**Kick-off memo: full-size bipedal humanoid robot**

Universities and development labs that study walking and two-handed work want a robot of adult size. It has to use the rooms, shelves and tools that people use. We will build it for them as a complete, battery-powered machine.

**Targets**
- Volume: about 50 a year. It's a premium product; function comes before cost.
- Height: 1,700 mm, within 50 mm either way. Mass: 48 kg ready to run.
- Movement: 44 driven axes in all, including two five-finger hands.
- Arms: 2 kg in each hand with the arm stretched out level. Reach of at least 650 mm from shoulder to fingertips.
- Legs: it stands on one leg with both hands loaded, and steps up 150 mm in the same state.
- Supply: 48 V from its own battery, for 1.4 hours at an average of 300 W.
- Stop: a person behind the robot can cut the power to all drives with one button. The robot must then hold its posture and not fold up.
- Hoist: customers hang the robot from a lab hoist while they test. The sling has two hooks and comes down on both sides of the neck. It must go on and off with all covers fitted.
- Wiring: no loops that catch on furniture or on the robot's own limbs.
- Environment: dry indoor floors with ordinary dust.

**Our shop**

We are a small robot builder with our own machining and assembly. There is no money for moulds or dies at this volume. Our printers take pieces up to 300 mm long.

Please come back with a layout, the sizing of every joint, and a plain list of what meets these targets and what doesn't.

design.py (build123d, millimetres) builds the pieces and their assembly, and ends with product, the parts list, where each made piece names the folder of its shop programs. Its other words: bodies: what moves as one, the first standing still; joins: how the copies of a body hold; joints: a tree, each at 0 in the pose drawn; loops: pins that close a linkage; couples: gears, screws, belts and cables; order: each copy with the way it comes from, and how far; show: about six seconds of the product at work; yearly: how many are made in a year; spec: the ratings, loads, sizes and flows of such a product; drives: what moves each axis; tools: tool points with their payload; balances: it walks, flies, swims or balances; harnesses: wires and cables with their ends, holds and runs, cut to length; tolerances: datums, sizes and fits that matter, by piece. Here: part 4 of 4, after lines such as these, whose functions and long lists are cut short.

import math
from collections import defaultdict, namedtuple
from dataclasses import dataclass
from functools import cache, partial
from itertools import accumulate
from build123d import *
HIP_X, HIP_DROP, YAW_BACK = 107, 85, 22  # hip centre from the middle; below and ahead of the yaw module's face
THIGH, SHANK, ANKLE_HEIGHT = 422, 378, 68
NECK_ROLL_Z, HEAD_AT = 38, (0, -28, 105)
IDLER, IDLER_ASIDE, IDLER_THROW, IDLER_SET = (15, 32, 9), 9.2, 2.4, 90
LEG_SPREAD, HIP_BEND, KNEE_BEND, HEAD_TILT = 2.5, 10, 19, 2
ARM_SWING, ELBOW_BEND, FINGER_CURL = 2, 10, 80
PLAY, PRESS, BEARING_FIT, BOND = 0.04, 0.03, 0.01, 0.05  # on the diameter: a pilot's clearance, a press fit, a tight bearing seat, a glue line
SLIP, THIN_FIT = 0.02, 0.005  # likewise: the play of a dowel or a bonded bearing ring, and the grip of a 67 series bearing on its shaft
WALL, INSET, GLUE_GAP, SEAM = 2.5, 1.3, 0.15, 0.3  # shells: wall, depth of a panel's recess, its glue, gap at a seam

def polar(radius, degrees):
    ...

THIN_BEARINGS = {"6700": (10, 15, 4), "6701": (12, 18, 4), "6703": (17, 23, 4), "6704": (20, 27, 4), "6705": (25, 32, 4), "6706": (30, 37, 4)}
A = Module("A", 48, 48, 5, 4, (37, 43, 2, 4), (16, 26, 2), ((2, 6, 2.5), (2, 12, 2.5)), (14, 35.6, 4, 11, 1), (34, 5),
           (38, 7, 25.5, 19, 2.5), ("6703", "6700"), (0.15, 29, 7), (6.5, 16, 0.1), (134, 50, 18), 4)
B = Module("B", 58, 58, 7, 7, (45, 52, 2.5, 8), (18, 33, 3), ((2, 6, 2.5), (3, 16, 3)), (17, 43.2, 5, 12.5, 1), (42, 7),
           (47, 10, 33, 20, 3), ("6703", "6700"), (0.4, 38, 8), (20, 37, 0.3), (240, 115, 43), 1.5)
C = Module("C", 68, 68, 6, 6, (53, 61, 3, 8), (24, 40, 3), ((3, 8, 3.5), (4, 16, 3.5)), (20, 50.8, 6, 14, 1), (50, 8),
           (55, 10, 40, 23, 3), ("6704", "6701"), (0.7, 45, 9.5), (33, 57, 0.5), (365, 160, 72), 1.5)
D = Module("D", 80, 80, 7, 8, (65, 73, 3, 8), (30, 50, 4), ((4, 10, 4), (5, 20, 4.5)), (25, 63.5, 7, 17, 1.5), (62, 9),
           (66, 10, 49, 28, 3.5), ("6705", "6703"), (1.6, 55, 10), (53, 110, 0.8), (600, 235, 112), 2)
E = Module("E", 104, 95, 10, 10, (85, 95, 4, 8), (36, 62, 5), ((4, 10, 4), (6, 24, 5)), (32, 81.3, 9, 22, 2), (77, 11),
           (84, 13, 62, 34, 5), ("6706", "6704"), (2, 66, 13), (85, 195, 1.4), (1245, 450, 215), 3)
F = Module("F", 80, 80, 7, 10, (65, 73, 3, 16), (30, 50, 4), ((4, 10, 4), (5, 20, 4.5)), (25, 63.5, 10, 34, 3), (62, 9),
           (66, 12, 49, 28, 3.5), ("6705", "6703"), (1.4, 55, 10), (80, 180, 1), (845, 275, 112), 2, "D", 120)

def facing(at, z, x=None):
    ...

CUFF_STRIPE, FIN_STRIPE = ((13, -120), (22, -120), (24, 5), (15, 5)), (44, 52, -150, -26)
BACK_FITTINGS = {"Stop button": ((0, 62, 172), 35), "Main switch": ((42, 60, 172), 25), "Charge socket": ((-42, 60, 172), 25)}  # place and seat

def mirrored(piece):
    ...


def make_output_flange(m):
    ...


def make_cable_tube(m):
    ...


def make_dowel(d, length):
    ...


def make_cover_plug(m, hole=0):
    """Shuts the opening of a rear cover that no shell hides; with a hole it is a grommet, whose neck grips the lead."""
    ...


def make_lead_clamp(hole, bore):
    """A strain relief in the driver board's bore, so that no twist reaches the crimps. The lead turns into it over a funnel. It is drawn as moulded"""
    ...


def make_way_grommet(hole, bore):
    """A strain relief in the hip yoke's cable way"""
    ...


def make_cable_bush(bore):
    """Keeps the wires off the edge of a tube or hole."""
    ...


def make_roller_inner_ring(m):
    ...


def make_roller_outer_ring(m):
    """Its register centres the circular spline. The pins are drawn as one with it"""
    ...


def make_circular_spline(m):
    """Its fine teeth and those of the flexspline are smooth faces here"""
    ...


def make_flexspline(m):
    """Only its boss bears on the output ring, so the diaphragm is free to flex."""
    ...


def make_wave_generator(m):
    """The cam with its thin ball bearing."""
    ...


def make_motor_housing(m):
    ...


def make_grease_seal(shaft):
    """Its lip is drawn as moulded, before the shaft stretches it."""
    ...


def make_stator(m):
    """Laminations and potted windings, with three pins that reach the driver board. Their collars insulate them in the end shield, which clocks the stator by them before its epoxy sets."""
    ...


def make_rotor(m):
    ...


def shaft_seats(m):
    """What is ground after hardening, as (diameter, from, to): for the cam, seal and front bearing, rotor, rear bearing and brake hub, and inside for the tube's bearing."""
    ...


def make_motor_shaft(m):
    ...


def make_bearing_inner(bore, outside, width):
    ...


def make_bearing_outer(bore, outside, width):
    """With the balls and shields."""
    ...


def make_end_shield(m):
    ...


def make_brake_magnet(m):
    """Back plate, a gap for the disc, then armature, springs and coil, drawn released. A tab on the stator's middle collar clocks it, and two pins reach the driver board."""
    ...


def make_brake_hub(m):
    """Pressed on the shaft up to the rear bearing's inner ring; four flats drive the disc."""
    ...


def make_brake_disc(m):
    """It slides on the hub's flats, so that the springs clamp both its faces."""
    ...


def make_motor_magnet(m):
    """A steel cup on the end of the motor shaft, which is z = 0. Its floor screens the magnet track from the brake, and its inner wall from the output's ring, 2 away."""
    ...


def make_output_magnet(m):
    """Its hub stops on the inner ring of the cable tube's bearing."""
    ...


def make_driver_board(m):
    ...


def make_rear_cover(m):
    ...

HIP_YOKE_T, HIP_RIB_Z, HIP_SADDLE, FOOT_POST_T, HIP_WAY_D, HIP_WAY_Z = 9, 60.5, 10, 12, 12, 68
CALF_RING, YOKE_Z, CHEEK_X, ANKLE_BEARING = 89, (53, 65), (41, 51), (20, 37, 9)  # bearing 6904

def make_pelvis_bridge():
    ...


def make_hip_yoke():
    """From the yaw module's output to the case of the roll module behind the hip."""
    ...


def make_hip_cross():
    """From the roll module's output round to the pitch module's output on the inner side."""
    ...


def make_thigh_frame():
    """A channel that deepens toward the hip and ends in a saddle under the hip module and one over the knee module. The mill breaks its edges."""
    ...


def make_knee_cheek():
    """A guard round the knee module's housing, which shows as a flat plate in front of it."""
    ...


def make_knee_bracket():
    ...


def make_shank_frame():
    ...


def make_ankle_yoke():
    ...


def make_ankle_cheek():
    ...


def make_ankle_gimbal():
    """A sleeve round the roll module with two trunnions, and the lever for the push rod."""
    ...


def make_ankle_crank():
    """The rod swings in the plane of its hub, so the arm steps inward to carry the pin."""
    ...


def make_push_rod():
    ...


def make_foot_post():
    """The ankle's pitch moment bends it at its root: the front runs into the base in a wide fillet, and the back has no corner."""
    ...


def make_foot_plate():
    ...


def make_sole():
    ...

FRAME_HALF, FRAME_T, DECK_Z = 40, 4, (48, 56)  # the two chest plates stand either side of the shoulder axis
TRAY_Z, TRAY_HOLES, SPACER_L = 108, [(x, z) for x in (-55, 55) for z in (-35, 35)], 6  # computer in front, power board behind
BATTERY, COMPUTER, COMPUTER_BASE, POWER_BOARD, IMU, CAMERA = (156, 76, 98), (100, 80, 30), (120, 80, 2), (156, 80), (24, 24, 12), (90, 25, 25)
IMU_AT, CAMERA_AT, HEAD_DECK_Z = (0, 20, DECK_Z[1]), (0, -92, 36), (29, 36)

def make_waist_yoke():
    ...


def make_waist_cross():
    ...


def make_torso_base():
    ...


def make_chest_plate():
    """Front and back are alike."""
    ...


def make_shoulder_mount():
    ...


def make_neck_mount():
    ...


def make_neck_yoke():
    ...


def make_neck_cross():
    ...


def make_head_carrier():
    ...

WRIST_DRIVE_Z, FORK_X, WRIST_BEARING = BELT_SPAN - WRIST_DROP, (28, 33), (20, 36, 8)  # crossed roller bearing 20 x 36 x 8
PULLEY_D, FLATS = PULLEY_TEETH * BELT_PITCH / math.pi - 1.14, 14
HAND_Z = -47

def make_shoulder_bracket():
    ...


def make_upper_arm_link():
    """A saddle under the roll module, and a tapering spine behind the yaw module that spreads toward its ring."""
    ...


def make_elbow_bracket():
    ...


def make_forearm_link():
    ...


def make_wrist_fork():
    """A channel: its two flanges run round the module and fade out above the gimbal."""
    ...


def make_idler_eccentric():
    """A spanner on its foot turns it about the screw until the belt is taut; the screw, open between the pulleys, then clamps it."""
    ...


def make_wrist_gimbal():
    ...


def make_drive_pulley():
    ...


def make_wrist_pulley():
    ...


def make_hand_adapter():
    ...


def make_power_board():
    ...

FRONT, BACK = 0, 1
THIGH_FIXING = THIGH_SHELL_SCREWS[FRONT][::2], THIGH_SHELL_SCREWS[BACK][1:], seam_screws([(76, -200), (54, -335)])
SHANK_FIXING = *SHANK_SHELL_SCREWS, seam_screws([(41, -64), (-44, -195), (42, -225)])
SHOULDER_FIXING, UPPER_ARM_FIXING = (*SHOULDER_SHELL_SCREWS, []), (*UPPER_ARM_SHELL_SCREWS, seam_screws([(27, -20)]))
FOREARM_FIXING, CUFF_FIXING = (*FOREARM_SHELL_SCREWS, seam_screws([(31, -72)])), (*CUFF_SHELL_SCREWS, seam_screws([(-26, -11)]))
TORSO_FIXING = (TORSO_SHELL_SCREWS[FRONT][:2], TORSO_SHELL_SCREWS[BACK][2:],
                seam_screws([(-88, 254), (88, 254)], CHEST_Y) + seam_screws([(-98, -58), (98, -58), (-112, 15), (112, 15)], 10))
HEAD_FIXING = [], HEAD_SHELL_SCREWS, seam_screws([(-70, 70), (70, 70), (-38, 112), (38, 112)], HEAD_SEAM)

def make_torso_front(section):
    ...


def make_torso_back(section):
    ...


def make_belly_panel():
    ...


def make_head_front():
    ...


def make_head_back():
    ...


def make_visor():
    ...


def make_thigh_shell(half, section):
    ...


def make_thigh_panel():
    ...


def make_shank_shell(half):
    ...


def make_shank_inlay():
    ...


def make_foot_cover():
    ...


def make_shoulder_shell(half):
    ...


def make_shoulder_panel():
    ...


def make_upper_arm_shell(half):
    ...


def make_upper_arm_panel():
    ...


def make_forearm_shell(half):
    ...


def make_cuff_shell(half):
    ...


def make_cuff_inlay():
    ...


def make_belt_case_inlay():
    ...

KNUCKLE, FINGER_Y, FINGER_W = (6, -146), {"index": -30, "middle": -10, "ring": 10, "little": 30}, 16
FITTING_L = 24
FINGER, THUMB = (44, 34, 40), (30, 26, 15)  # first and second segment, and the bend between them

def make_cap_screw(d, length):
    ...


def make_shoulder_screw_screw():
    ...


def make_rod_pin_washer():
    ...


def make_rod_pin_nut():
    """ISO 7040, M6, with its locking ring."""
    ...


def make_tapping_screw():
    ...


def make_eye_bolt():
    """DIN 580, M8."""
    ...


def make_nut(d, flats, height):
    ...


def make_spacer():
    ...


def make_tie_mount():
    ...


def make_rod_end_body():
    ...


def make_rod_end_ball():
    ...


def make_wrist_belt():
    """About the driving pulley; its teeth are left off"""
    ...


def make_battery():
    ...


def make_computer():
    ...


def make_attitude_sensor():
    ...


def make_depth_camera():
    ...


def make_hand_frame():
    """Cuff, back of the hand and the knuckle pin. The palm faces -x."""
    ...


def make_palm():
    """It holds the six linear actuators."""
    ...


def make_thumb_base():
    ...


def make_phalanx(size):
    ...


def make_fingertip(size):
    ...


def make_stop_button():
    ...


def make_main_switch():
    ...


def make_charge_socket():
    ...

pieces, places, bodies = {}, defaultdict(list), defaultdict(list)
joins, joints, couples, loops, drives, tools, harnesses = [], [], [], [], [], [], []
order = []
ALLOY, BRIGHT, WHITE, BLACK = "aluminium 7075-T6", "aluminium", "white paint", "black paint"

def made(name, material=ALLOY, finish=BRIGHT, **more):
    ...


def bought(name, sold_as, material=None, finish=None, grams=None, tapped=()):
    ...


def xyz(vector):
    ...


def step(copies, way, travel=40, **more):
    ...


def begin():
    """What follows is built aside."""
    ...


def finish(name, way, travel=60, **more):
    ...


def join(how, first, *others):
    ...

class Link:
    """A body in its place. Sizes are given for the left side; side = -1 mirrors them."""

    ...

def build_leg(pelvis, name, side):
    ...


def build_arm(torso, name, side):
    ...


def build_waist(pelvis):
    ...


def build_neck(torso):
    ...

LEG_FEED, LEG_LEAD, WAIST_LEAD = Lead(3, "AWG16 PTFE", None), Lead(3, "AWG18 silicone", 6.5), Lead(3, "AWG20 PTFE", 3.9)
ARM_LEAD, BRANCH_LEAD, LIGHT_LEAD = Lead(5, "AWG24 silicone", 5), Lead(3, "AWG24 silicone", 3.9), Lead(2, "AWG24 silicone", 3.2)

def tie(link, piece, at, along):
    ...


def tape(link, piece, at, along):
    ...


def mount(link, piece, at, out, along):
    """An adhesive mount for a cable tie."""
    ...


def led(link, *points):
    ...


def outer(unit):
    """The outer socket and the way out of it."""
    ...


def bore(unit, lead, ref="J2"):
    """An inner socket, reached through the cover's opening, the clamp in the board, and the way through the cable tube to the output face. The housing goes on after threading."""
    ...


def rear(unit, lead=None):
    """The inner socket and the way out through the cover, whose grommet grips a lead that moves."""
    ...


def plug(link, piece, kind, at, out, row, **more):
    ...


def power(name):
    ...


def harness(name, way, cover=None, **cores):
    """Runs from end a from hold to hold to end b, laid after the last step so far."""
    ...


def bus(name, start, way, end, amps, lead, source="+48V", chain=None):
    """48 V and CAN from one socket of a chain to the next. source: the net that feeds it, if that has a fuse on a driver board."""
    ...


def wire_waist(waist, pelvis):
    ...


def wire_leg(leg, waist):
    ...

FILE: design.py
def wire_shoulder(name, pitch, roll, bracket):
    """On the bench, before the pitch module goes between the chest plates."""
    mount(bracket, "Shoulder bracket", (-29, 36.5, 0), "+y", "+x")
    bus(name + " shoulder pitch lead", bore(pitch, ARM_LEAD), [*led(bracket, (-44, 6, 0), (-44, 24, 0)), tie(bracket, "Tie mount", (-29, 42.2, 0), "+x"), *led(bracket, (-7, 40, 0))],
        bore(roll, ARM_LEAD), 13.6, ARM_LEAD)


def wire_arm(arm, torso):
    name, (pitch, roll, yaw, elbow, twist, drive, wrist), bracket, upper, lower, forearm, fork, gimbal, hand = arm
    side = torso.at(0, 0, 0, side=bracket.side)
    mount(fork, "Motor housing A", (-7, 0, WRIST_DRIVE_Z + A.body_d / 2), "+z", "+x")
    mount(gimbal, "Wrist gimbal", (-26, 6, 0), "-x", "+z")
    bus(name + " arm feed", [power(name + " arm")], led(side, (40, 26, 152), (44, 18, 184)), outer(pitch), 15, ARM_LEAD, chain=name + " arm")
    bus(name + " shoulder roll lead", outer(roll), led(upper, (0, -40, -56)), outer(yaw), 9.2, ARM_LEAD)
    bus(name + " arm yaw lead", bore(yaw, BRANCH_LEAD), [tie(lower, "Elbow bracket", (-16.2, 0, -40), "-z"), *led(lower, (-4, 0, -56), (24, 0, -58))], outer(elbow), 6.6, BRANCH_LEAD, "FUSED_8A")
    bus(name + " elbow lead", bore(elbow, LIGHT_LEAD), [*led(forearm, (-37, 0, -8)), tie(forearm, "Forearm link", (-35.6, 0, -44), "-z"),
                                                        *led(forearm, (-34, 5, -62), (-31, 18, -64), (-10, 32, -63))], outer(twist)[:1], 3.9, LIGHT_LEAD, "FUSED_4A")
    bus(name + " twist lead", bore(twist, LIGHT_LEAD), [tie(fork, "Tie mount", (-9.5, 0, -18), (-3, 0, 1)), *led(fork, (-19, 0, -14))], outer(drive)[:1], 3.1, LIGHT_LEAD)
    bus(name + " wrist lead", rear(drive), [*led(fork, (-31.5, 0, -66), (-8, 0, -80)), tie(fork, "Wrist fork", (18.5, 0, -97), (1, 0, -4)), *led(fork, (0, 0, -104), (-30, 0, -112)),
                                            tie(gimbal, "Tie mount", (-30.9, 6, 0), "-z"), *led(gimbal, (-31, 19, -9))], outer(wrist), 2.2, LIGHT_LEAD)
    bus(name + " hand lead", rear(wrist, LIGHT_LEAD), led(hand, (0, 50, -12), (0, 36, -32)), [plug(hand, "hand frame", "JST PH 6", (0, 32, HAND_Z), "+z", "+x")], 1.3, LIGHT_LEAD)


def wire_neck_yaw(yaw, roll, yoke):
    """On the bench, while the yaw module's cover lies open to the hand. The neck then goes in and out as a unit, with one plug at its back."""
    mount(yoke, "Motor housing A", (A.body_d / 2, 8, NECK_ROLL_Z), "+x", "+y")
    bus("neck yaw lead", bore(yaw, LIGHT_LEAD), [*led(yoke, (8, 0, 10), (26, -8, 22)), tie(yoke, "Tie mount", (28.9, 8, NECK_ROLL_Z), "+y"), *led(yoke, (36, 24, 38))], outer(roll), 1.8, LIGHT_LEAD)


def wire_neck(neck, torso):
    (yaw, roll, pitch), _, cross, head = neck
    bus("neck feed", [power("neck")], led(torso, (0, 24, 152), (0, 18, 180)), outer(yaw), 2.7, LIGHT_LEAD, chain="neck")
    bus("neck roll lead", bore(roll, LIGHT_LEAD), [*led(cross, (-5, -35, 5)), tie(cross, "Neck cross", (-22, -31.7, 28), (-1, 0, 2)), *led(cross, (-33, -48, 52), (-37, -62, 80))],
        bore(pitch, LIGHT_LEAD), 0.9, LIGHT_LEAD)
    mount(head, "Head carrier", (0, -24, sum(HEAD_DECK_Z) / 2), "+y", "+z")
    harness("camera cable", [plug(torso, "Computer", "USB-C", (0, -102, TRAY_Z + 40), "+z", "+x"), tie(torso, "Chest plate-1", (0, -96, 212), "+z"), *led(torso, (0, -104, 270)),
                             *led(head, (8, -22, -62), (4, -4, -16)), tie(head, "Tie mount", (0, -19.3, 32.5), "+z"), *led(head, (0, -28, 50)),
                             plug(head, "Depth camera", "USB-C", (0, CAMERA_AT[1] + 12.5, CAMERA_AT[2] + 16), "+y", "+x")],
            cables=[{"kind": "USB cable, high-flex", "d": 3, "from": "a", "to": "b", "amps": 0.7}])


def pairs(gauge, amps, *nets):
    return [[net, f"a.{pin}", f"b.{pin}", f"AWG{gauge} silicone {colour}", amps] for pin, (net, colour) in enumerate(nets, 1)]


def wire_chest(torso):
    flank, edge = BATTERY[0] / 2, COMPUTER[0] / 2
    for name, z in (("upper battery", 124), ("lower battery", 106)):
        harness(name + " lead", [power(name), *led(torso, (-76, 54, z), (-106, 30, z), (-114, -8, z)), plug(torso, "Battery", "XT90", (-flank, -30, z), "-x", "+y")],
                wires=pairs(10, 40, ("GND", "black"), ("VBAT", "red")))
    harness("computer supply", [power("computer"), *led(torso, (-72, 24, 84), (-84, 10, 84)), tape(torso, "Battery", (-80, -24, 84), "-y"), *led(torso, (-82, -90, 82)),
                                plug(torso, "Computer", "JST XH 2", (-edge, -104, 84), "-x", "+z")], wires=pairs(22, 2.1, ("+12V", "red"), ("GND", "black")))
    harness("bus leads", [power("buses"), *led(torso, (-36, 22, 73), (-76, 16, 74)), tape(torso, "Battery", (-80.2, -24, 75), "-y"), *led(torso, (-86, -60, 76), (-84, -98, 104)),
                          plug(torso, "Computer", "JST GH 12", (-edge, -104, 112), "-x", "+z")], "twisted",
            wires=pairs(28, 0.05, *[(f"CAN{line}{k}", colour) for k in range(1, 7) for line, colour in (("H", "yellow"), ("L", "green"))]))
    harness("attitude cable", [plug(torso, "Attitude sensor", "USB-C", (0, IMU_AT[1] + IMU[1] / 2, IMU_AT[2] + 6), "+y", "+x"), *led(torso, (20, 68, 64), (70, 36, 80)),
                               tape(torso, "Battery", (79.8, -22, 88), "-y"), *led(torso, (92, -84, 88)), plug(torso, "Computer", "USB-C", (edge, -104, 88), "+x", "+z")],
            cables=[{"kind": "USB cable", "d": 3, "from": "a", "to": "b", "amps": 0.1}])


def wire_back(torso):
    def tabs(name):
        x, y, z = BACK_FITTINGS[name][0]
        return {"on": name + "-1", "by": "solder", "at": xyz(torso.point(x, y - FITTING_L, z)), "out": [0, -1, 0], "row": [1, 0, 0], "pitch": 3}

    top = DECK_Z[1] + BATTERY[2]
    harness("stop lead", [power("stop"), *led(torso, (-24, 26, 152), (-14, 14, 170)), tabs("Stop button")],
            wires=pairs(24, 0.1, ("AUX", "red"), ("STOP1", "orange"), ("ARMED", "brown"), ("STOP2", "blue")))
    for name, side, kind, wires in (("Main switch", 1, "JST XH 2", pairs(24, 0.01, ("WAKE", "white"), ("WAKE_RETURN", "grey"))),
                                    ("Charge socket", -1, "XT30", pairs(18, 5, ("CHARGE-", "black"), ("CHARGE+", "red")))):
        harness(name.lower() + " lead", [plug(torso, "Battery", kind, (side * BATTERY[0] / 2, -28, top - 12), "+x" if side > 0 else "-x", "+z"),
                                         *led(torso, (side * 102, -10, 143), (side * 80, 14, 156), (side * 50, 18, 172)), tabs(name)], wires=wires)


def bond(link, sections, out):
    """Bare sections from the lowest up, each laid from outside on the tongue of the last. The half is filled and painted before anything else goes on it."""
    for section in sections:
        step(section, link.way(out), 140)
    for lower, upper in zip(sections, sections[1:]):
        join("glue", lower, upper)
    return sections


def fit_shells(link, name, fixing, panel=None, sections=("",)):
    begin()
    front = bond(link, [link.handed(f"{section}{name} front", "PA12", WHITE) for section in sections], "-y")
    if panel:
        join("glue", step(link.handed(panel, "PA12", BLACK), link.way((-0.3, -1, 0)).normalized()), *front)
    if name == "cuff":
        join("glue", *front, step(link.put(made("Belt case inlay", "PA12", BLACK), link.pose * Pos(min(link.side, 0) * sum(FIN_STRIPE[:2]), 0, 0)), link.way("-y")))
    finish(link.name + " front shell", link.way("-y"), 90)
    link.screw(fixing[FRONT], 25)
    begin()
    bond(link, [link.handed(f"{section}{name} back", "PA12", WHITE) for section in sections], "+y")
    finish(link.name + " back shell", link.way("+y"), 90)
    for group in filter(None, fixing[BACK:]):
        link.screw(group, 25)


def fit_with_nut(link, piece, local, wall, nut):
    out = link.way(Plane(local).z_dir)
    step(link.put(piece, link.pose * local), out)
    step(link.put(nut, link.pose * local * Pos(0, 0, -wall) * Rot(180, 0, 0)), -out, FITTING_L)


def cover_torso(torso):
    def half(name, out):
        return bond(torso, [torso.shared(made(f"{section} torso {name}", "PA12", WHITE)) for section in ("Lower", "Middle", "Upper")], out)

    begin()
    lower, middle, _ = half("front", "-y")
    join("glue", step(torso.shared(made("Belly panel", "PA12", BLACK)), torso.way("-y")), lower, middle)
    finish("front shell", torso.way("-y"), 160)
    begin()
    half("back", "+y")
    for name, sold_as, material, look in (("Stop button", "compact stop button, latching 30 mm mushroom, M16 x 1, 2 NC, solder tabs", "pa6", "red plastic"),
                                          ("Main switch", "latching push switch, M16 x 1, 60 V 1 A, solder tabs", "pa6", "nickel"),
                                          ("Charge socket", "round panel socket, 2 poles, M16 x 1, 125 V 7 A, solder cups", "zinc", "nickel")):
        fit_with_nut(torso, bought(name, sold_as, material, look, 15), facing(BACK_FITTINGS[name][0], "+y"), WALL, bought("Panel nut", "thin brass nut M16 x 1", "brass", "nickel", 3))
        pieces[name]["threads"] = [{"male": True, "d": 16, "pitch": 1, "from": [0, 0, -12], "to": [0, 0, -0.5]}]
    pieces["Panel nut"]["threads"] = [{"male": False, "d": 16, "pitch": 1, "from": [0, 0, 0], "to": [0, 0, 3]}]
    finish("back shell", torso.way("+y"), 160)
    for group in TORSO_FIXING:
        torso.screw(group)


def cover_head(head):
    front = step(head.shared(made("Head front", "PA12", WHITE)), head.way("-y"), 120)
    join("glue", front, step(head.shared(made("Visor", "resin", "#0b0b0d plastic")), head.way("-y")))
    step(head.shared(made("Head back", "PA12", WHITE)), head.way("+y"), 120)
    for group in HEAD_FIXING[BACK:]:
        head.screw(group)


Leg = namedtuple("Leg", "name units pelvis yoke cross thigh shank gimbal")
Arm = namedtuple("Arm", "name units bracket upper lower forearm fork gimbal hand")
Spine = namedtuple("Spine", "units yoke cross top")
SIDES = (("left", 1), ("right", -1))
LEG_LENGTH = THIGH * math.cos(math.radians(HIP_BEND)) + SHANK * math.cos(math.radians(KNEE_BEND - HIP_BEND))

pelvis = Link("pelvis", Pos(0, YAW_BACK, ANKLE_HEIGHT + LEG_LENGTH * math.cos(math.radians(LEG_SPREAD)) + HIP_DROP))
step(pelvis.shared(made("Pelvis bridge")), pelvis.way("+z"))
waist = build_waist(pelvis)
wire_waist(waist, pelvis)
wire_chest(waist.top)
legs = [build_leg(pelvis, *side) for side in SIDES]
for leg in legs:
    wire_leg(leg, waist)
    fit_shells(leg.thigh, "thigh", THIGH_FIXING, "thigh panel", ("lower ", "upper "))
    fit_shells(leg.shank, "shank", SHANK_FIXING, "shank inlay")
arms = [build_arm(waist.top, *side) for side in SIDES]
for arm in arms:
    wire_arm(arm, waist.top)
    fit_shells(arm.upper, "shoulder", SHOULDER_FIXING, "shoulder panel")
    fit_shells(arm.lower, "upper arm", UPPER_ARM_FIXING, "upper arm panel")
    fit_shells(arm.forearm, "forearm", FOREARM_FIXING)
    fit_shells(arm.fork, "cuff", CUFF_FIXING, "cuff inlay")
neck = build_neck(waist.top)
wire_neck(neck, waist.top)
wire_back(waist.top)
cover_torso(waist.top)
cover_head(neck.top)


def arm_pose(name, *angles):
    return {f"{name} {joint}": angle for joint, angle in zip(("shoulder pitch", "shoulder roll", "arm yaw", "elbow", "forearm twist", "wrist pitch", "wrist roll"), angles)}


def leg_pose(name, *angles):
    return {f"{name} {joint}": angle for joint, angle in zip(("hip yaw", "hip roll", "hip pitch", "knee", "ankle pitch", "ankle roll"), angles)}


def spine_pose(*angles):
    return dict(zip(("waist yaw", "waist roll", "waist pitch", "neck yaw", "neck roll", "neck pitch"), angles))


def hands(curl, thumb):
    fingers = {f"{name} {finger} finger": curl - FINGER_CURL for name, _ in SIDES for finger in FINGER_Y}
    return fingers | {f"{name} {joint}": thumb for name, _ in SIDES for joint in ("thumb", "thumb turn")}


def both_arms(*angles):
    return arm_pose("left", *angles) | arm_pose("right", *angles)


STANDING, LIFTED = (0,) * 6, (10, 6, 50, 70, 14, 6)
show = [{"move": move, "seconds": seconds} for seconds, move in (
    (0.7, both_arms(10, 18, 0, 45, 0, 0, 0) | hands(10, -10)),
    (1.0, both_arms(62, 24, 15, 25, 35, -20, -15) | spine_pose(0, 0, 10, 0, 0, 15)),
    (0.6, both_arms(50, 8, 0, 40, 0, 0, 15) | hands(70, 5)),
    (1.0, both_arms(25, 10, 0, 85, -40, 20, 0) | leg_pose("left", *LIFTED) | spine_pose(18, -6, 0, 30, 8, 0)),
    (0.7, leg_pose("left", *STANDING) | spine_pose(*STANDING)),
    (1.0, leg_pose("right", *LIFTED) | spine_pose(-18, 6, 0, -30, -8, 0)),
    (1.1, leg_pose("right", *STANDING) | spine_pose(*STANDING) | both_arms(0, 6, 0, 10, 0, 0, 0)))]


def close_fits(*seats):
    """Seats (diameter, z, band) that are turned or ground to a closer band than usual."""
    return {"general": "ISO 2768-fH", "features": [{"at": [d / 2, 0, z], "size": band, "ra": 0.8} for d, z, band in seats]}


tolerances = {f"{name} {m.size}": close_fits(*seats) for m in (A, B, C, D, E, F) for name, seats in (
    ("Motor shaft", [(d, (z0 + z1) / 2, "JS6" if z0 > m.z_rear else "js5") for d, z0, z1 in shaft_seats(m)]),
    ("Motor housing", [(m.bearing_d + SLIP, m.z_front + 1.5, "JS6"), (m.stator_d + BOND, m.z_stack + 2, "JS6"), (m.spigot_d - PLAY, m.z_housing - 0.45, "js6"), (m.seal_d, m.z_seal + 1.5, "H8")]),
    ("End shield", [(m.bearing_d + SLIP, m.z_rear + 2, "JS6"), (m.stator_d + BOND - PLAY, m.z_shield - 0.6, "js6"), (m.brake_d + BOND, m.z_brake + 0.6, "JS7")]),
    ("Output flange", [(m.hub_d + PRESS, m.z_case + 2, "js6"), (m.output[0] - PLAY, -0.8, "js6"), (m.tube_d + 1, m.z_case, "JS6")]),
    ("Cable tube", [(m.tube_d + 1 + PRESS, m.z_case, "js6"), (m.tube_d - SLIP, m.z_guide + 2, "js6")])) if f"{name} {m.size}" in pieces}
tolerances["Wrist gimbal"] = {"general": "ISO 2768-fH", "features": [{"at": [40, *xyz(polar(FLATS / 2, angle))], "place": 0.03} for angle in (0, 90, 180, 270)]}


def copies(name, piece):
    return [place * piece for place in places[name]]


if __name__ == "__main__":
    assembly = Compound(children=[
        *copies("Ankle cheek", make_ankle_cheek()),  # Ankle cheek
        *copies("Ankle yoke", make_ankle_yoke()),  # Ankle yoke
        *copies("Belly panel", make_belly_panel()),  # Belly panel
        *copies("Belt case inlay", make_belt_case_inlay()),  # Belt case inlay
        *copies("Chest plate", make_chest_plate()),  # Chest plate
        *copies("Drive pulley", make_drive_pulley()),  # Drive pulley
        *copies("Elbow bracket", make_elbow_bracket()),  # Elbow bracket
        *copies("Foot cover", make_foot_cover()),  # Foot cover
        *copies("Foot plate", make_foot_plate()),  # Foot plate
        *copies("Foot post", make_foot_post()),  # Foot post
        *copies("Forearm link", make_forearm_link()),  # Forearm link
        *copies("Hand adapter", make_hand_adapter()),  # Hand adapter
        *copies("Head back", make_head_back()),  # Head back
        *copies("Head carrier", make_head_carrier()),  # Head carrier
        *copies("Head front", make_head_front()),  # Head front
        *copies("Hip cross", make_hip_cross()),  # Hip cross
        *copies("Hip yoke", make_hip_yoke()),  # Hip yoke
        *copies("Idler eccentric", make_idler_eccentric()),  # Idler eccentric
        *copies("Knee bracket", make_knee_bracket()),  # Knee bracket
        *copies("Lower torso back", make_torso_back(0)),  # Lower torso back
        *copies("Lower torso front", make_torso_front(0)),  # Lower torso front
        *copies("Middle torso back", make_torso_back(1)),  # Middle torso back
        *copies("Middle torso front", make_torso_front(1)),  # Middle torso front
        *copies("Neck cross", make_neck_cross()),  # Neck cross
        *copies("Neck mount", make_neck_mount()),  # Neck mount
        *copies("Neck yoke", make_neck_yoke()),  # Neck yoke
        *copies("Pelvis bridge", make_pelvis_bridge()),  # Pelvis bridge
        *copies("Power board", make_power_board()),  # Power board
        *copies("Push rod", make_push_rod()),  # Push rod
        *copies("Shoulder bracket", make_shoulder_bracket()),  # Shoulder bracket
        *copies("Shoulder mount", make_shoulder_mount()),  # Shoulder mount
        *copies("Sole", make_sole()),  # Sole
        *copies("Thigh frame", make_thigh_frame()),  # Thigh frame
        *copies("Torso base", make_torso_base()),  # Torso base
        *copies("Upper arm link", make_upper_arm_link()),  # Upper arm link
        *copies("Upper torso back", make_torso_back(2)),  # Upper torso back
        *copies("Upper torso front", make_torso_front(2)),  # Upper torso front
        *copies("Visor", make_visor()),  # Visor
        *copies("Waist cross", make_waist_cross()),  # Waist cross
        *copies("Waist yoke", make_waist_yoke()),  # Waist yoke
        *copies("Wrist fork", make_wrist_fork()),  # Wrist fork
        *copies("Wrist gimbal", make_wrist_gimbal()),  # Wrist gimbal
        *copies("Wrist pulley", make_wrist_pulley()),  # Wrist pulley
        *copies("Left ankle crank", make_ankle_crank()),  # Left ankle crank
        *copies("Right ankle crank", mirrored(make_ankle_crank())),  # Right ankle crank
        *copies("Left ankle gimbal", make_ankle_gimbal()),  # Left ankle gimbal
        *copies("Right ankle gimbal", mirrored(make_ankle_gimbal())),  # Right ankle gimbal
        *copies("Left cuff back", make_cuff_shell(BACK)),  # Left cuff back
        *copies("Right cuff back", mirrored(make_cuff_shell(BACK))),  # Right cuff back
        *copies("Left cuff front", make_cuff_shell(FRONT)),  # Left cuff front
        *copies("Right cuff front", mirrored(make_cuff_shell(FRONT))),  # Right cuff front
        *copies("Left cuff inlay", make_cuff_inlay()),  # Left cuff inlay
        *copies("Right cuff inlay", mirrored(make_cuff_inlay())),  # Right cuff inlay
        *copies("Left forearm back", make_forearm_shell(BACK)),  # Left forearm back
        *copies("Right forearm back", mirrored(make_forearm_shell(BACK))),  # Right forearm back
        *copies("Left forearm front", make_forearm_shell(FRONT)),  # Left forearm front
        *copies("Right forearm front", mirrored(make_forearm_shell(FRONT))),  # Right forearm front
        *copies("Left knee cheek", make_knee_cheek()),  # Left knee cheek
        *copies("Right knee cheek", mirrored(make_knee_cheek())),  # Right knee cheek
        *copies("Left lower thigh back", make_thigh_shell(BACK, 0)),  # Left lower thigh back
        *copies("Right lower thigh back", mirrored(make_thigh_shell(BACK, 0))),  # Right lower thigh back
        *copies("Left lower thigh front", make_thigh_shell(FRONT, 0)),  # Left lower thigh front
        *copies("Right lower thigh front", mirrored(make_thigh_shell(FRONT, 0))),  # Right lower thigh front
        *copies("Left shank back", make_shank_shell(BACK)),  # Left shank back
        *copies("Right shank back", mirrored(make_shank_shell(BACK))),  # Right shank back
        *copies("Left shank frame", make_shank_frame()),  # Left shank frame
        *copies("Right shank frame", mirrored(make_shank_frame())),  # Right shank frame
        *copies("Left shank front", make_shank_shell(FRONT)),  # Left shank front
        *copies("Right shank front", mirrored(make_shank_shell(FRONT))),  # Right shank front
        *copies("Left shank inlay", make_shank_inlay()),  # Left shank inlay
        *copies("Right shank inlay", mirrored(make_shank_inlay())),  # Right shank inlay
        *copies("Left shoulder back", make_shoulder_shell(BACK)),  # Left shoulder back
        *copies("Right shoulder back", mirrored(make_shoulder_shell(BACK))),  # Right shoulder back
        *copies("Left shoulder front", make_shoulder_shell(FRONT)),  # Left shoulder front
        *copies("Right shoulder front", mirrored(make_shoulder_shell(FRONT))),  # Right shoulder front
        *copies("Left shoulder panel", make_shoulder_panel()),  # Left shoulder panel
        *copies("Right shoulder panel", mirrored(make_shoulder_panel())),  # Right shoulder panel
        *copies("Left thigh panel", make_thigh_panel()),  # Left thigh panel
        *copies("Right thigh panel", mirrored(make_thigh_panel())),  # Right thigh panel
        *copies("Left upper arm back", make_upper_arm_shell(BACK)),  # Left upper arm back
        *copies("Right upper arm back", mirrored(make_upper_arm_shell(BACK))),  # Right upper arm back
        *copies("Left upper arm front", make_upper_arm_shell(FRONT)),  # Left upper arm front
        *copies("Right upper arm front", mirrored(make_upper_arm_shell(FRONT))),  # Right upper arm front
        *copies("Left upper arm panel", make_upper_arm_panel()),  # Left upper arm panel
        *copies("Right upper arm panel", mirrored(make_upper_arm_panel())),  # Right upper arm panel
        *copies("Left upper thigh back", make_thigh_shell(BACK, 1)),  # Left upper thigh back
        *copies("Right upper thigh back", mirrored(make_thigh_shell(BACK, 1))),  # Right upper thigh back
        *copies("Left upper thigh front", make_thigh_shell(FRONT, 1)),  # Left upper thigh front
        *copies("Right upper thigh front", mirrored(make_thigh_shell(FRONT, 1))),  # Right upper thigh front
        *copies("Cable tube A", make_cable_tube(A)),  # Cable tube A
        *copies("Cable tube B", make_cable_tube(B)),  # Cable tube B
        *copies("Cable tube C", make_cable_tube(C)),  # Cable tube C
        *copies("Cable tube D", make_cable_tube(D)),  # Cable tube D
        *copies("Cable tube E", make_cable_tube(E)),  # Cable tube E
        *copies("Cable tube F", make_cable_tube(F)),  # Cable tube F
        *copies("Driver board A", make_driver_board(A)),  # Driver board A
        *copies("Driver board B", make_driver_board(B)),  # Driver board B
        *copies("Driver board C", make_driver_board(C)),  # Driver board C
        *copies("Driver board D", make_driver_board(D)),  # Driver board D
        *copies("Driver board E", make_driver_board(E)),  # Driver board E
        *copies("End shield A", make_end_shield(A)),  # End shield A
        *copies("End shield B", make_end_shield(B)),  # End shield B
        *copies("End shield C", make_end_shield(C)),  # End shield C
        *copies("End shield D", make_end_shield(D)),  # End shield D
        *copies("End shield E", make_end_shield(E)),  # End shield E
        *copies("End shield F", make_end_shield(F)),  # End shield F
        *copies("Motor housing A", make_motor_housing(A)),  # Motor housing A
        *copies("Motor housing B", make_motor_housing(B)),  # Motor housing B
        *copies("Motor housing C", make_motor_housing(C)),  # Motor housing C
        *copies("Motor housing D", make_motor_housing(D)),  # Motor housing D
        *copies("Motor housing E", make_motor_housing(E)),  # Motor housing E
        *copies("Motor housing F", make_motor_housing(F)),  # Motor housing F
        *copies("Motor shaft A", make_motor_shaft(A)),  # Motor shaft A
        *copies("Motor shaft B", make_motor_shaft(B)),  # Motor shaft B
        *copies("Motor shaft C", make_motor_shaft(C)),  # Motor shaft C
        *copies("Motor shaft D", make_motor_shaft(D)),  # Motor shaft D
        *copies("Motor shaft E", make_motor_shaft(E)),  # Motor shaft E
        *copies("Motor shaft F", make_motor_shaft(F)),  # Motor shaft F
        *copies("Output flange A", make_output_flange(A)),  # Output flange A
        *copies("Output flange B", make_output_flange(B)),  # Output flange B
        *copies("Output flange C", make_output_flange(C)),  # Output flange C
        *copies("Output flange D", make_output_flange(D)),  # Output flange D
        *copies("Output flange E", make_output_flange(E)),  # Output flange E
        *copies("Rear cover A", make_rear_cover(A)),  # Rear cover A
        *copies("Rear cover B", make_rear_cover(B)),  # Rear cover B
        *copies("Rear cover C", make_rear_cover(C)),  # Rear cover C
        *copies("Rear cover D", make_rear_cover(D)),  # Rear cover D
        *copies("Rear cover E", make_rear_cover(E)),  # Rear cover E
        *copies("Attitude sensor", make_attitude_sensor()),  # Attitude sensor
        *copies("Battery", make_battery()),  # Battery
        *copies("Bearing 6002 inner ring", make_bearing_inner(*IDLER)),  # Bearing 6002 inner ring
        *copies("Bearing 6002 outer ring", make_bearing_outer(*IDLER)),  # Bearing 6002 outer ring
        *copies("Bearing 6700 inner ring", make_bearing_inner(*THIN_BEARINGS["6700"])),  # Bearing 6700 inner ring
        *copies("Bearing 6700 outer ring", make_bearing_outer(*THIN_BEARINGS["6700"])),  # Bearing 6700 outer ring
        *copies("Bearing 6701 inner ring", make_bearing_inner(*THIN_BEARINGS["6701"])),  # Bearing 6701 inner ring
        *copies("Bearing 6701 outer ring", make_bearing_outer(*THIN_BEARINGS["6701"])),  # Bearing 6701 outer ring
        *copies("Bearing 6703 inner ring", make_bearing_inner(*THIN_BEARINGS["6703"])),  # Bearing 6703 inner ring
        *copies("Bearing 6703 outer ring", make_bearing_outer(*THIN_BEARINGS["6703"])),  # Bearing 6703 outer ring
        *copies("Bearing 6704 inner ring", make_bearing_inner(*THIN_BEARINGS["6704"])),  # Bearing 6704 inner ring
        *copies("Bearing 6704 outer ring", make_bearing_outer(*THIN_BEARINGS["6704"])),  # Bearing 6704 outer ring
        *copies("Bearing 6705 inner ring", make_bearing_inner(*THIN_BEARINGS["6705"])),  # Bearing 6705 inner ring
        *copies("Bearing 6705 outer ring", make_bearing_outer(*THIN_BEARINGS["6705"])),  # Bearing 6705 outer ring
        *copies("Bearing 6706 inner ring", make_bearing_inner(*THIN_BEARINGS["6706"])),  # Bearing 6706 inner ring
        *copies("Bearing 6706 outer ring", make_bearing_outer(*THIN_BEARINGS["6706"])),  # Bearing 6706 outer ring
        *copies("Bearing 6904 inner ring", make_bearing_inner(*ANKLE_BEARING)),  # Bearing 6904 inner ring
        *copies("Bearing 6904 outer ring", make_bearing_outer(*ANKLE_BEARING)),  # Bearing 6904 outer ring
        *copies("Cable bush 10", make_cable_bush(10)),  # Cable bush 10
        *copies("Cable bush 15", make_cable_bush(15)),  # Cable bush 15
        *copies("Cable bush 18", make_cable_bush(18)),  # Cable bush 18
        *copies("Cable bush 8", make_cable_bush(8)),  # Cable bush 8
        *copies("Charge socket", make_charge_socket()),  # Charge socket
        *copies("Computer", make_computer()),  # Computer
        *copies("Cover grommet 25x3.2", make_cover_plug(A, LIGHT_LEAD.bore)),  # Cover grommet 25x3.2
        *copies("Cover grommet 25x3.9", make_cover_plug(C, BRANCH_LEAD.bore)),  # Cover grommet 25x3.9
        *copies("Cover plug 40", make_cover_plug(D)),  # Cover plug 40
        *copies("Depth camera", make_depth_camera()),  # Depth camera
        *copies("Dowel 2x12", make_dowel(2, 12)),  # Dowel 2x12
        *copies("Dowel 2x6", make_dowel(2, 6)),  # Dowel 2x6
        *copies("Dowel 3x16", make_dowel(3, 16)),  # Dowel 3x16
        *copies("Dowel 3x8", make_dowel(3, 8)),  # Dowel 3x8
        *copies("Dowel 4x10", make_dowel(4, 10)),  # Dowel 4x10
        *copies("Dowel 4x16", make_dowel(4, 16)),  # Dowel 4x16
        *copies("Dowel 5x20", make_dowel(5, 20)),  # Dowel 5x20
        *copies("Dowel 6x24", make_dowel(6, 24)),  # Dowel 6x24
        *copies("Eye bolt", make_eye_bolt()),  # Eye bolt
        *copies("Grease seal 17", make_grease_seal(17)),  # Grease seal 17
        *copies("Grease seal 20", make_grease_seal(20)),  # Grease seal 20
        *copies("Grease seal 25", make_grease_seal(25)),  # Grease seal 25
        *copies("Grease seal 30", make_grease_seal(30)),  # Grease seal 30
        *copies("Lead clamp 12x3.2", make_lead_clamp(A.board_bore, LIGHT_LEAD.bore)),  # Lead clamp 12x3.2
        *copies("Lead clamp 12x3.9", make_lead_clamp(B.board_bore, BRANCH_LEAD.bore)),  # Lead clamp 12x3.9
        *copies("Lead clamp 12x5", make_lead_clamp(C.board_bore, ARM_LEAD.bore)),  # Lead clamp 12x5
        *copies("Lead clamp 18x3.9", make_lead_clamp(D.board_bore, WAIST_LEAD.bore)),  # Lead clamp 18x3.9
        *copies("Lead clamp 18x6.5", make_lead_clamp(E.board_bore, LEG_LEAD.bore)),  # Lead clamp 18x6.5
        *copies("Lock nut", make_nut(8, 13, 4)),  # Lock nut
        *copies("Rod pin nut", make_rod_pin_nut()),  # Rod pin nut
        *copies("Rod pin washer", make_rod_pin_washer()),  # Rod pin washer
        *copies("Main switch", make_main_switch()),  # Main switch
        *copies("Motor encoder ring 17", make_motor_magnet(A)),  # Motor encoder ring 17
        *copies("Motor encoder ring 20", make_motor_magnet(C)),  # Motor encoder ring 20
        *copies("Motor encoder ring 25", make_motor_magnet(D)),  # Motor encoder ring 25
        *copies("Motor encoder ring 30", make_motor_magnet(E)),  # Motor encoder ring 30
        *copies("Output encoder ring 10", make_output_magnet(A)),  # Output encoder ring 10
        *copies("Output encoder ring 12", make_output_magnet(C)),  # Output encoder ring 12
        *copies("Output encoder ring 17", make_output_magnet(D)),  # Output encoder ring 17
        *copies("Output encoder ring 20", make_output_magnet(E)),  # Output encoder ring 20
        *copies("Panel nut", make_nut(16, 19, 3)),  # Panel nut
        *copies("Rod end", make_rod_end_body()),  # Rod end
        *copies("Rod end ball", make_rod_end_ball()),  # Rod end ball
        *copies("Shoulder screw, thread lock", make_shoulder_screw_screw()),  # Shoulder screw, thread lock
        *copies("Spacer", make_spacer()),  # Spacer
        *copies("Stop button", make_stop_button()),  # Stop button
        *copies("Tapping screw", make_tapping_screw()),  # Tapping screw
        *copies("Tie mount", make_tie_mount()),  # Tie mount
        *copies("Way grommet 12x6.5", make_way_grommet(HIP_WAY_D, LEG_LEAD.bore)),  # Way grommet 12x6.5
        *copies("Wrist bearing inner ring", make_bearing_inner(*WRIST_BEARING)),  # Wrist bearing inner ring
        *copies("Wrist bearing outer ring", make_bearing_outer(*WRIST_BEARING)),  # Wrist bearing outer ring
        *copies("Wrist belt", make_wrist_belt()),  # Wrist belt
        *copies("Left finger", make_phalanx(FINGER)),  # Left finger
        *copies("Right finger", make_phalanx(FINGER)),  # Right finger
        *copies("Left finger tip", make_fingertip(FINGER)),  # Left finger tip
        *copies("Right finger tip", make_fingertip(FINGER)),  # Right finger tip
        *copies("Left hand frame", make_hand_frame()),  # Left hand frame
        *copies("Right hand frame", mirrored(make_hand_frame())),  # Right hand frame
        *copies("Left palm", make_palm()),  # Left palm
        *copies("Right palm", mirrored(make_palm())),  # Right palm
        *copies("Left thumb", make_phalanx(THUMB)),  # Left thumb
        *copies("Right thumb", make_phalanx(THUMB)),  # Right thumb
        *copies("Left thumb base", make_thumb_base()),  # Left thumb base
        *copies("Right thumb base", make_thumb_base()),  # Right thumb base
        *copies("Left thumb tip", make_fingertip(THUMB)),  # Left thumb tip
        *copies("Right thumb tip", make_fingertip(THUMB)),  # Right thumb tip
        *copies("Brake disc A", make_brake_disc(A)),  # Brake disc A
        *copies("Brake disc B", make_brake_disc(B)),  # Brake disc B
        *copies("Brake disc C", make_brake_disc(C)),  # Brake disc C
        *copies("Brake disc D", make_brake_disc(D)),  # Brake disc D
        *copies("Brake disc E", make_brake_disc(E)),  # Brake disc E
        *copies("Brake disc F", make_brake_disc(F)),  # Brake disc F

        *copies("Brake hub A", make_brake_hub(A)),  # Brake hub A
        *copies("Brake hub B", make_brake_hub(B)),  # Brake hub B
        *copies("Brake hub C", make_brake_hub(C)),  # Brake hub C
        *copies("Brake hub D", make_brake_hub(D)),  # Brake hub D
        *copies("Brake hub E", make_brake_hub(E)),  # Brake hub E
        *copies("Brake hub F", make_brake_hub(F)),  # Brake hub F
        *copies("Brake magnet A", make_brake_magnet(A)),  # Brake magnet A
        *copies("Brake magnet B", make_brake_magnet(B)),  # Brake magnet B
        *copies("Brake magnet C", make_brake_magnet(C)),  # Brake magnet C
        *copies("Brake magnet D", make_brake_magnet(D)),  # Brake magnet D
        *copies("Brake magnet E", make_brake_magnet(E)),  # Brake magnet E
        *copies("Brake magnet F", make_brake_magnet(F)),  # Brake magnet F
        *copies("Circular spline A", make_circular_spline(A)),  # Circular spline A
        *copies("Circular spline B", make_circular_spline(B)),  # Circular spline B
        *copies("Circular spline C", make_circular_spline(C)),  # Circular spline C
        *copies("Circular spline D", make_circular_spline(D)),  # Circular spline D
        *copies("Circular spline E", make_circular_spline(E)),  # Circular spline E
        *copies("Circular spline F", make_circular_spline(F)),  # Circular spline F
        *copies("Crossed roller inner ring A", make_roller_inner_ring(A)),  # Crossed roller inner ring A
        *copies("Crossed roller inner ring B", make_roller_inner_ring(B)),  # Crossed roller inner ring B
        *copies("Crossed roller inner ring C", make_roller_inner_ring(C)),  # Crossed roller inner ring C
        *copies("Crossed roller inner ring D", make_roller_inner_ring(D)),  # Crossed roller inner ring D
        *copies("Crossed roller inner ring E", make_roller_inner_ring(E)),  # Crossed roller inner ring E
        *copies("Crossed roller inner ring F", make_roller_inner_ring(F)),  # Crossed roller inner ring F
        *copies("Crossed roller outer ring A", make_roller_outer_ring(A)),  # Crossed roller outer ring A
        *copies("Crossed roller outer ring B", make_roller_outer_ring(B)),  # Crossed roller outer ring B
        *copies("Crossed roller outer ring C", make_roller_outer_ring(C)),  # Crossed roller outer ring C
        *copies("Crossed roller outer ring D", make_roller_outer_ring(D)),  # Crossed roller outer ring D
        *copies("Crossed roller outer ring E", make_roller_outer_ring(E)),  # Crossed roller outer ring E
        *copies("Crossed roller outer ring F", make_roller_outer_ring(F)),  # Crossed roller outer ring F
        *copies("Flexspline A", make_flexspline(A)),  # Flexspline A
        *copies("Flexspline B", make_flexspline(B)),  # Flexspline B
        *copies("Flexspline C", make_flexspline(C)),  # Flexspline C
        *copies("Flexspline D", make_flexspline(D)),  # Flexspline D
        *copies("Flexspline E", make_flexspline(E)),  # Flexspline E
        *copies("Flexspline F", make_flexspline(F)),  # Flexspline F
        *copies("Rotor A", make_rotor(A)),  # Rotor A
        *copies("Rotor B", make_rotor(B)),  # Rotor B
        *copies("Rotor C", make_rotor(C)),  # Rotor C
        *copies("Rotor D", make_rotor(D)),  # Rotor D
        *copies("Rotor E", make_rotor(E)),  # Rotor E
        *copies("Rotor F", make_rotor(F)),  # Rotor F
        *copies("Stator A", make_stator(A)),  # Stator A
        *copies("Stator B", make_stator(B)),  # Stator B
        *copies("Stator C", make_stator(C)),  # Stator C
        *copies("Stator D", make_stator(D)),  # Stator D
        *copies("Stator E", make_stator(E)),  # Stator E
        *copies("Stator F", make_stator(F)),  # Stator F
        *copies("Wave generator A", make_wave_generator(A)),  # Wave generator A
        *copies("Wave generator B", make_wave_generator(B)),  # Wave generator B
        *copies("Wave generator C", make_wave_generator(C)),  # Wave generator C
        *copies("Wave generator D", make_wave_generator(D)),  # Wave generator D
        *copies("Wave generator E", make_wave_generator(E)),  # Wave generator E
        *copies("Wave generator F", make_wave_generator(F)),  # Wave generator F
        *copies("Screw M2.5x10, thread lock", make_cap_screw(2.5, 10)),  # Screw M2.5x10, thread lock
        *copies("Screw M2.5x20, thread lock", make_cap_screw(2.5, 20)),  # Screw M2.5x20, thread lock
        *copies("Screw M2.5x30, thread lock", make_cap_screw(2.5, 30)),  # Screw M2.5x30, thread lock
        *copies("Screw M2.5x35, thread lock", make_cap_screw(2.5, 35)),  # Screw M2.5x35, thread lock
        *copies("Screw M2.5x8, thread lock", make_cap_screw(2.5, 8)),  # Screw M2.5x8, thread lock
        *copies("Screw M2x12, thread lock", make_cap_screw(2, 12)),  # Screw M2x12, thread lock
        *copies("Screw M2x14, thread lock", make_cap_screw(2, 14)),  # Screw M2x14, thread lock
        *copies("Screw M2x16, thread lock", make_cap_screw(2, 16)),  # Screw M2x16, thread lock
        *copies("Screw M2x20, thread lock", make_cap_screw(2, 20)),  # Screw M2x20, thread lock
        *copies("Screw M2x25, thread lock", make_cap_screw(2, 25)),  # Screw M2x25, thread lock
        *copies("Screw M2x6, thread lock", make_cap_screw(2, 6)),  # Screw M2x6, thread lock
        *copies("Screw M3x10, thread lock", make_cap_screw(3, 10)),  # Screw M3x10, thread lock
        *copies("Screw M3x12, thread lock", make_cap_screw(3, 12)),  # Screw M3x12, thread lock
        *copies("Screw M3x16, thread lock", make_cap_screw(3, 16)),  # Screw M3x16, thread lock
        *copies("Screw M3x20, thread lock", make_cap_screw(3, 20)),  # Screw M3x20, thread lock
        *copies("Screw M3x25, thread lock", make_cap_screw(3, 25)),  # Screw M3x25, thread lock
        *copies("Screw M3x30, thread lock", make_cap_screw(3, 30)),  # Screw M3x30, thread lock
        *copies("Screw M3x6, thread lock", make_cap_screw(3, 6)),  # Screw M3x6, thread lock
        *copies("Screw M3x8, thread lock", make_cap_screw(3, 8)),  # Screw M3x8, thread lock
        *copies("Screw M4x12, thread lock", make_cap_screw(4, 12)),  # Screw M4x12, thread lock
        *copies("Screw M4x14, thread lock", make_cap_screw(4, 14)),  # Screw M4x14, thread lock
        *copies("Screw M4x20, thread lock", make_cap_screw(4, 20)),  # Screw M4x20, thread lock
        *copies("Screw M4x30, thread lock", make_cap_screw(4, 30)),  # Screw M4x30, thread lock
        *copies("Screw M4x35, thread lock", make_cap_screw(4, 35)),  # Screw M4x35, thread lock
        *copies("Screw M5x16, thread lock", make_cap_screw(5, 16)),  # Screw M5x16, thread lock
        *copies("Screw M5x20, thread lock", make_cap_screw(5, 20)),  # Screw M5x20, thread lock
        *copies("Screw M5x30, thread lock", make_cap_screw(5, 30)),  # Screw M5x30, thread lock
        *copies("Screw M5x40, thread lock", make_cap_screw(5, 40)),  # Screw M5x40, thread lock
    ])

product = {
    "name": "Full-size bipedal humanoid robot", "yearly": 50,
    "pieces": pieces, "bodies": dict(bodies), "joins": joins, "joints": joints, "loops": loops, "couples": couples,
    "drives": drives, "tools": tools, "balances": True, "harnesses": harnesses, "order": order,
    "show": show, "tolerances": tolerances,
    "spec": {"grams": 48000, "size": [None, None, 1700], "volts": 48, "watts": 300, "run_hours": 1.4},
}
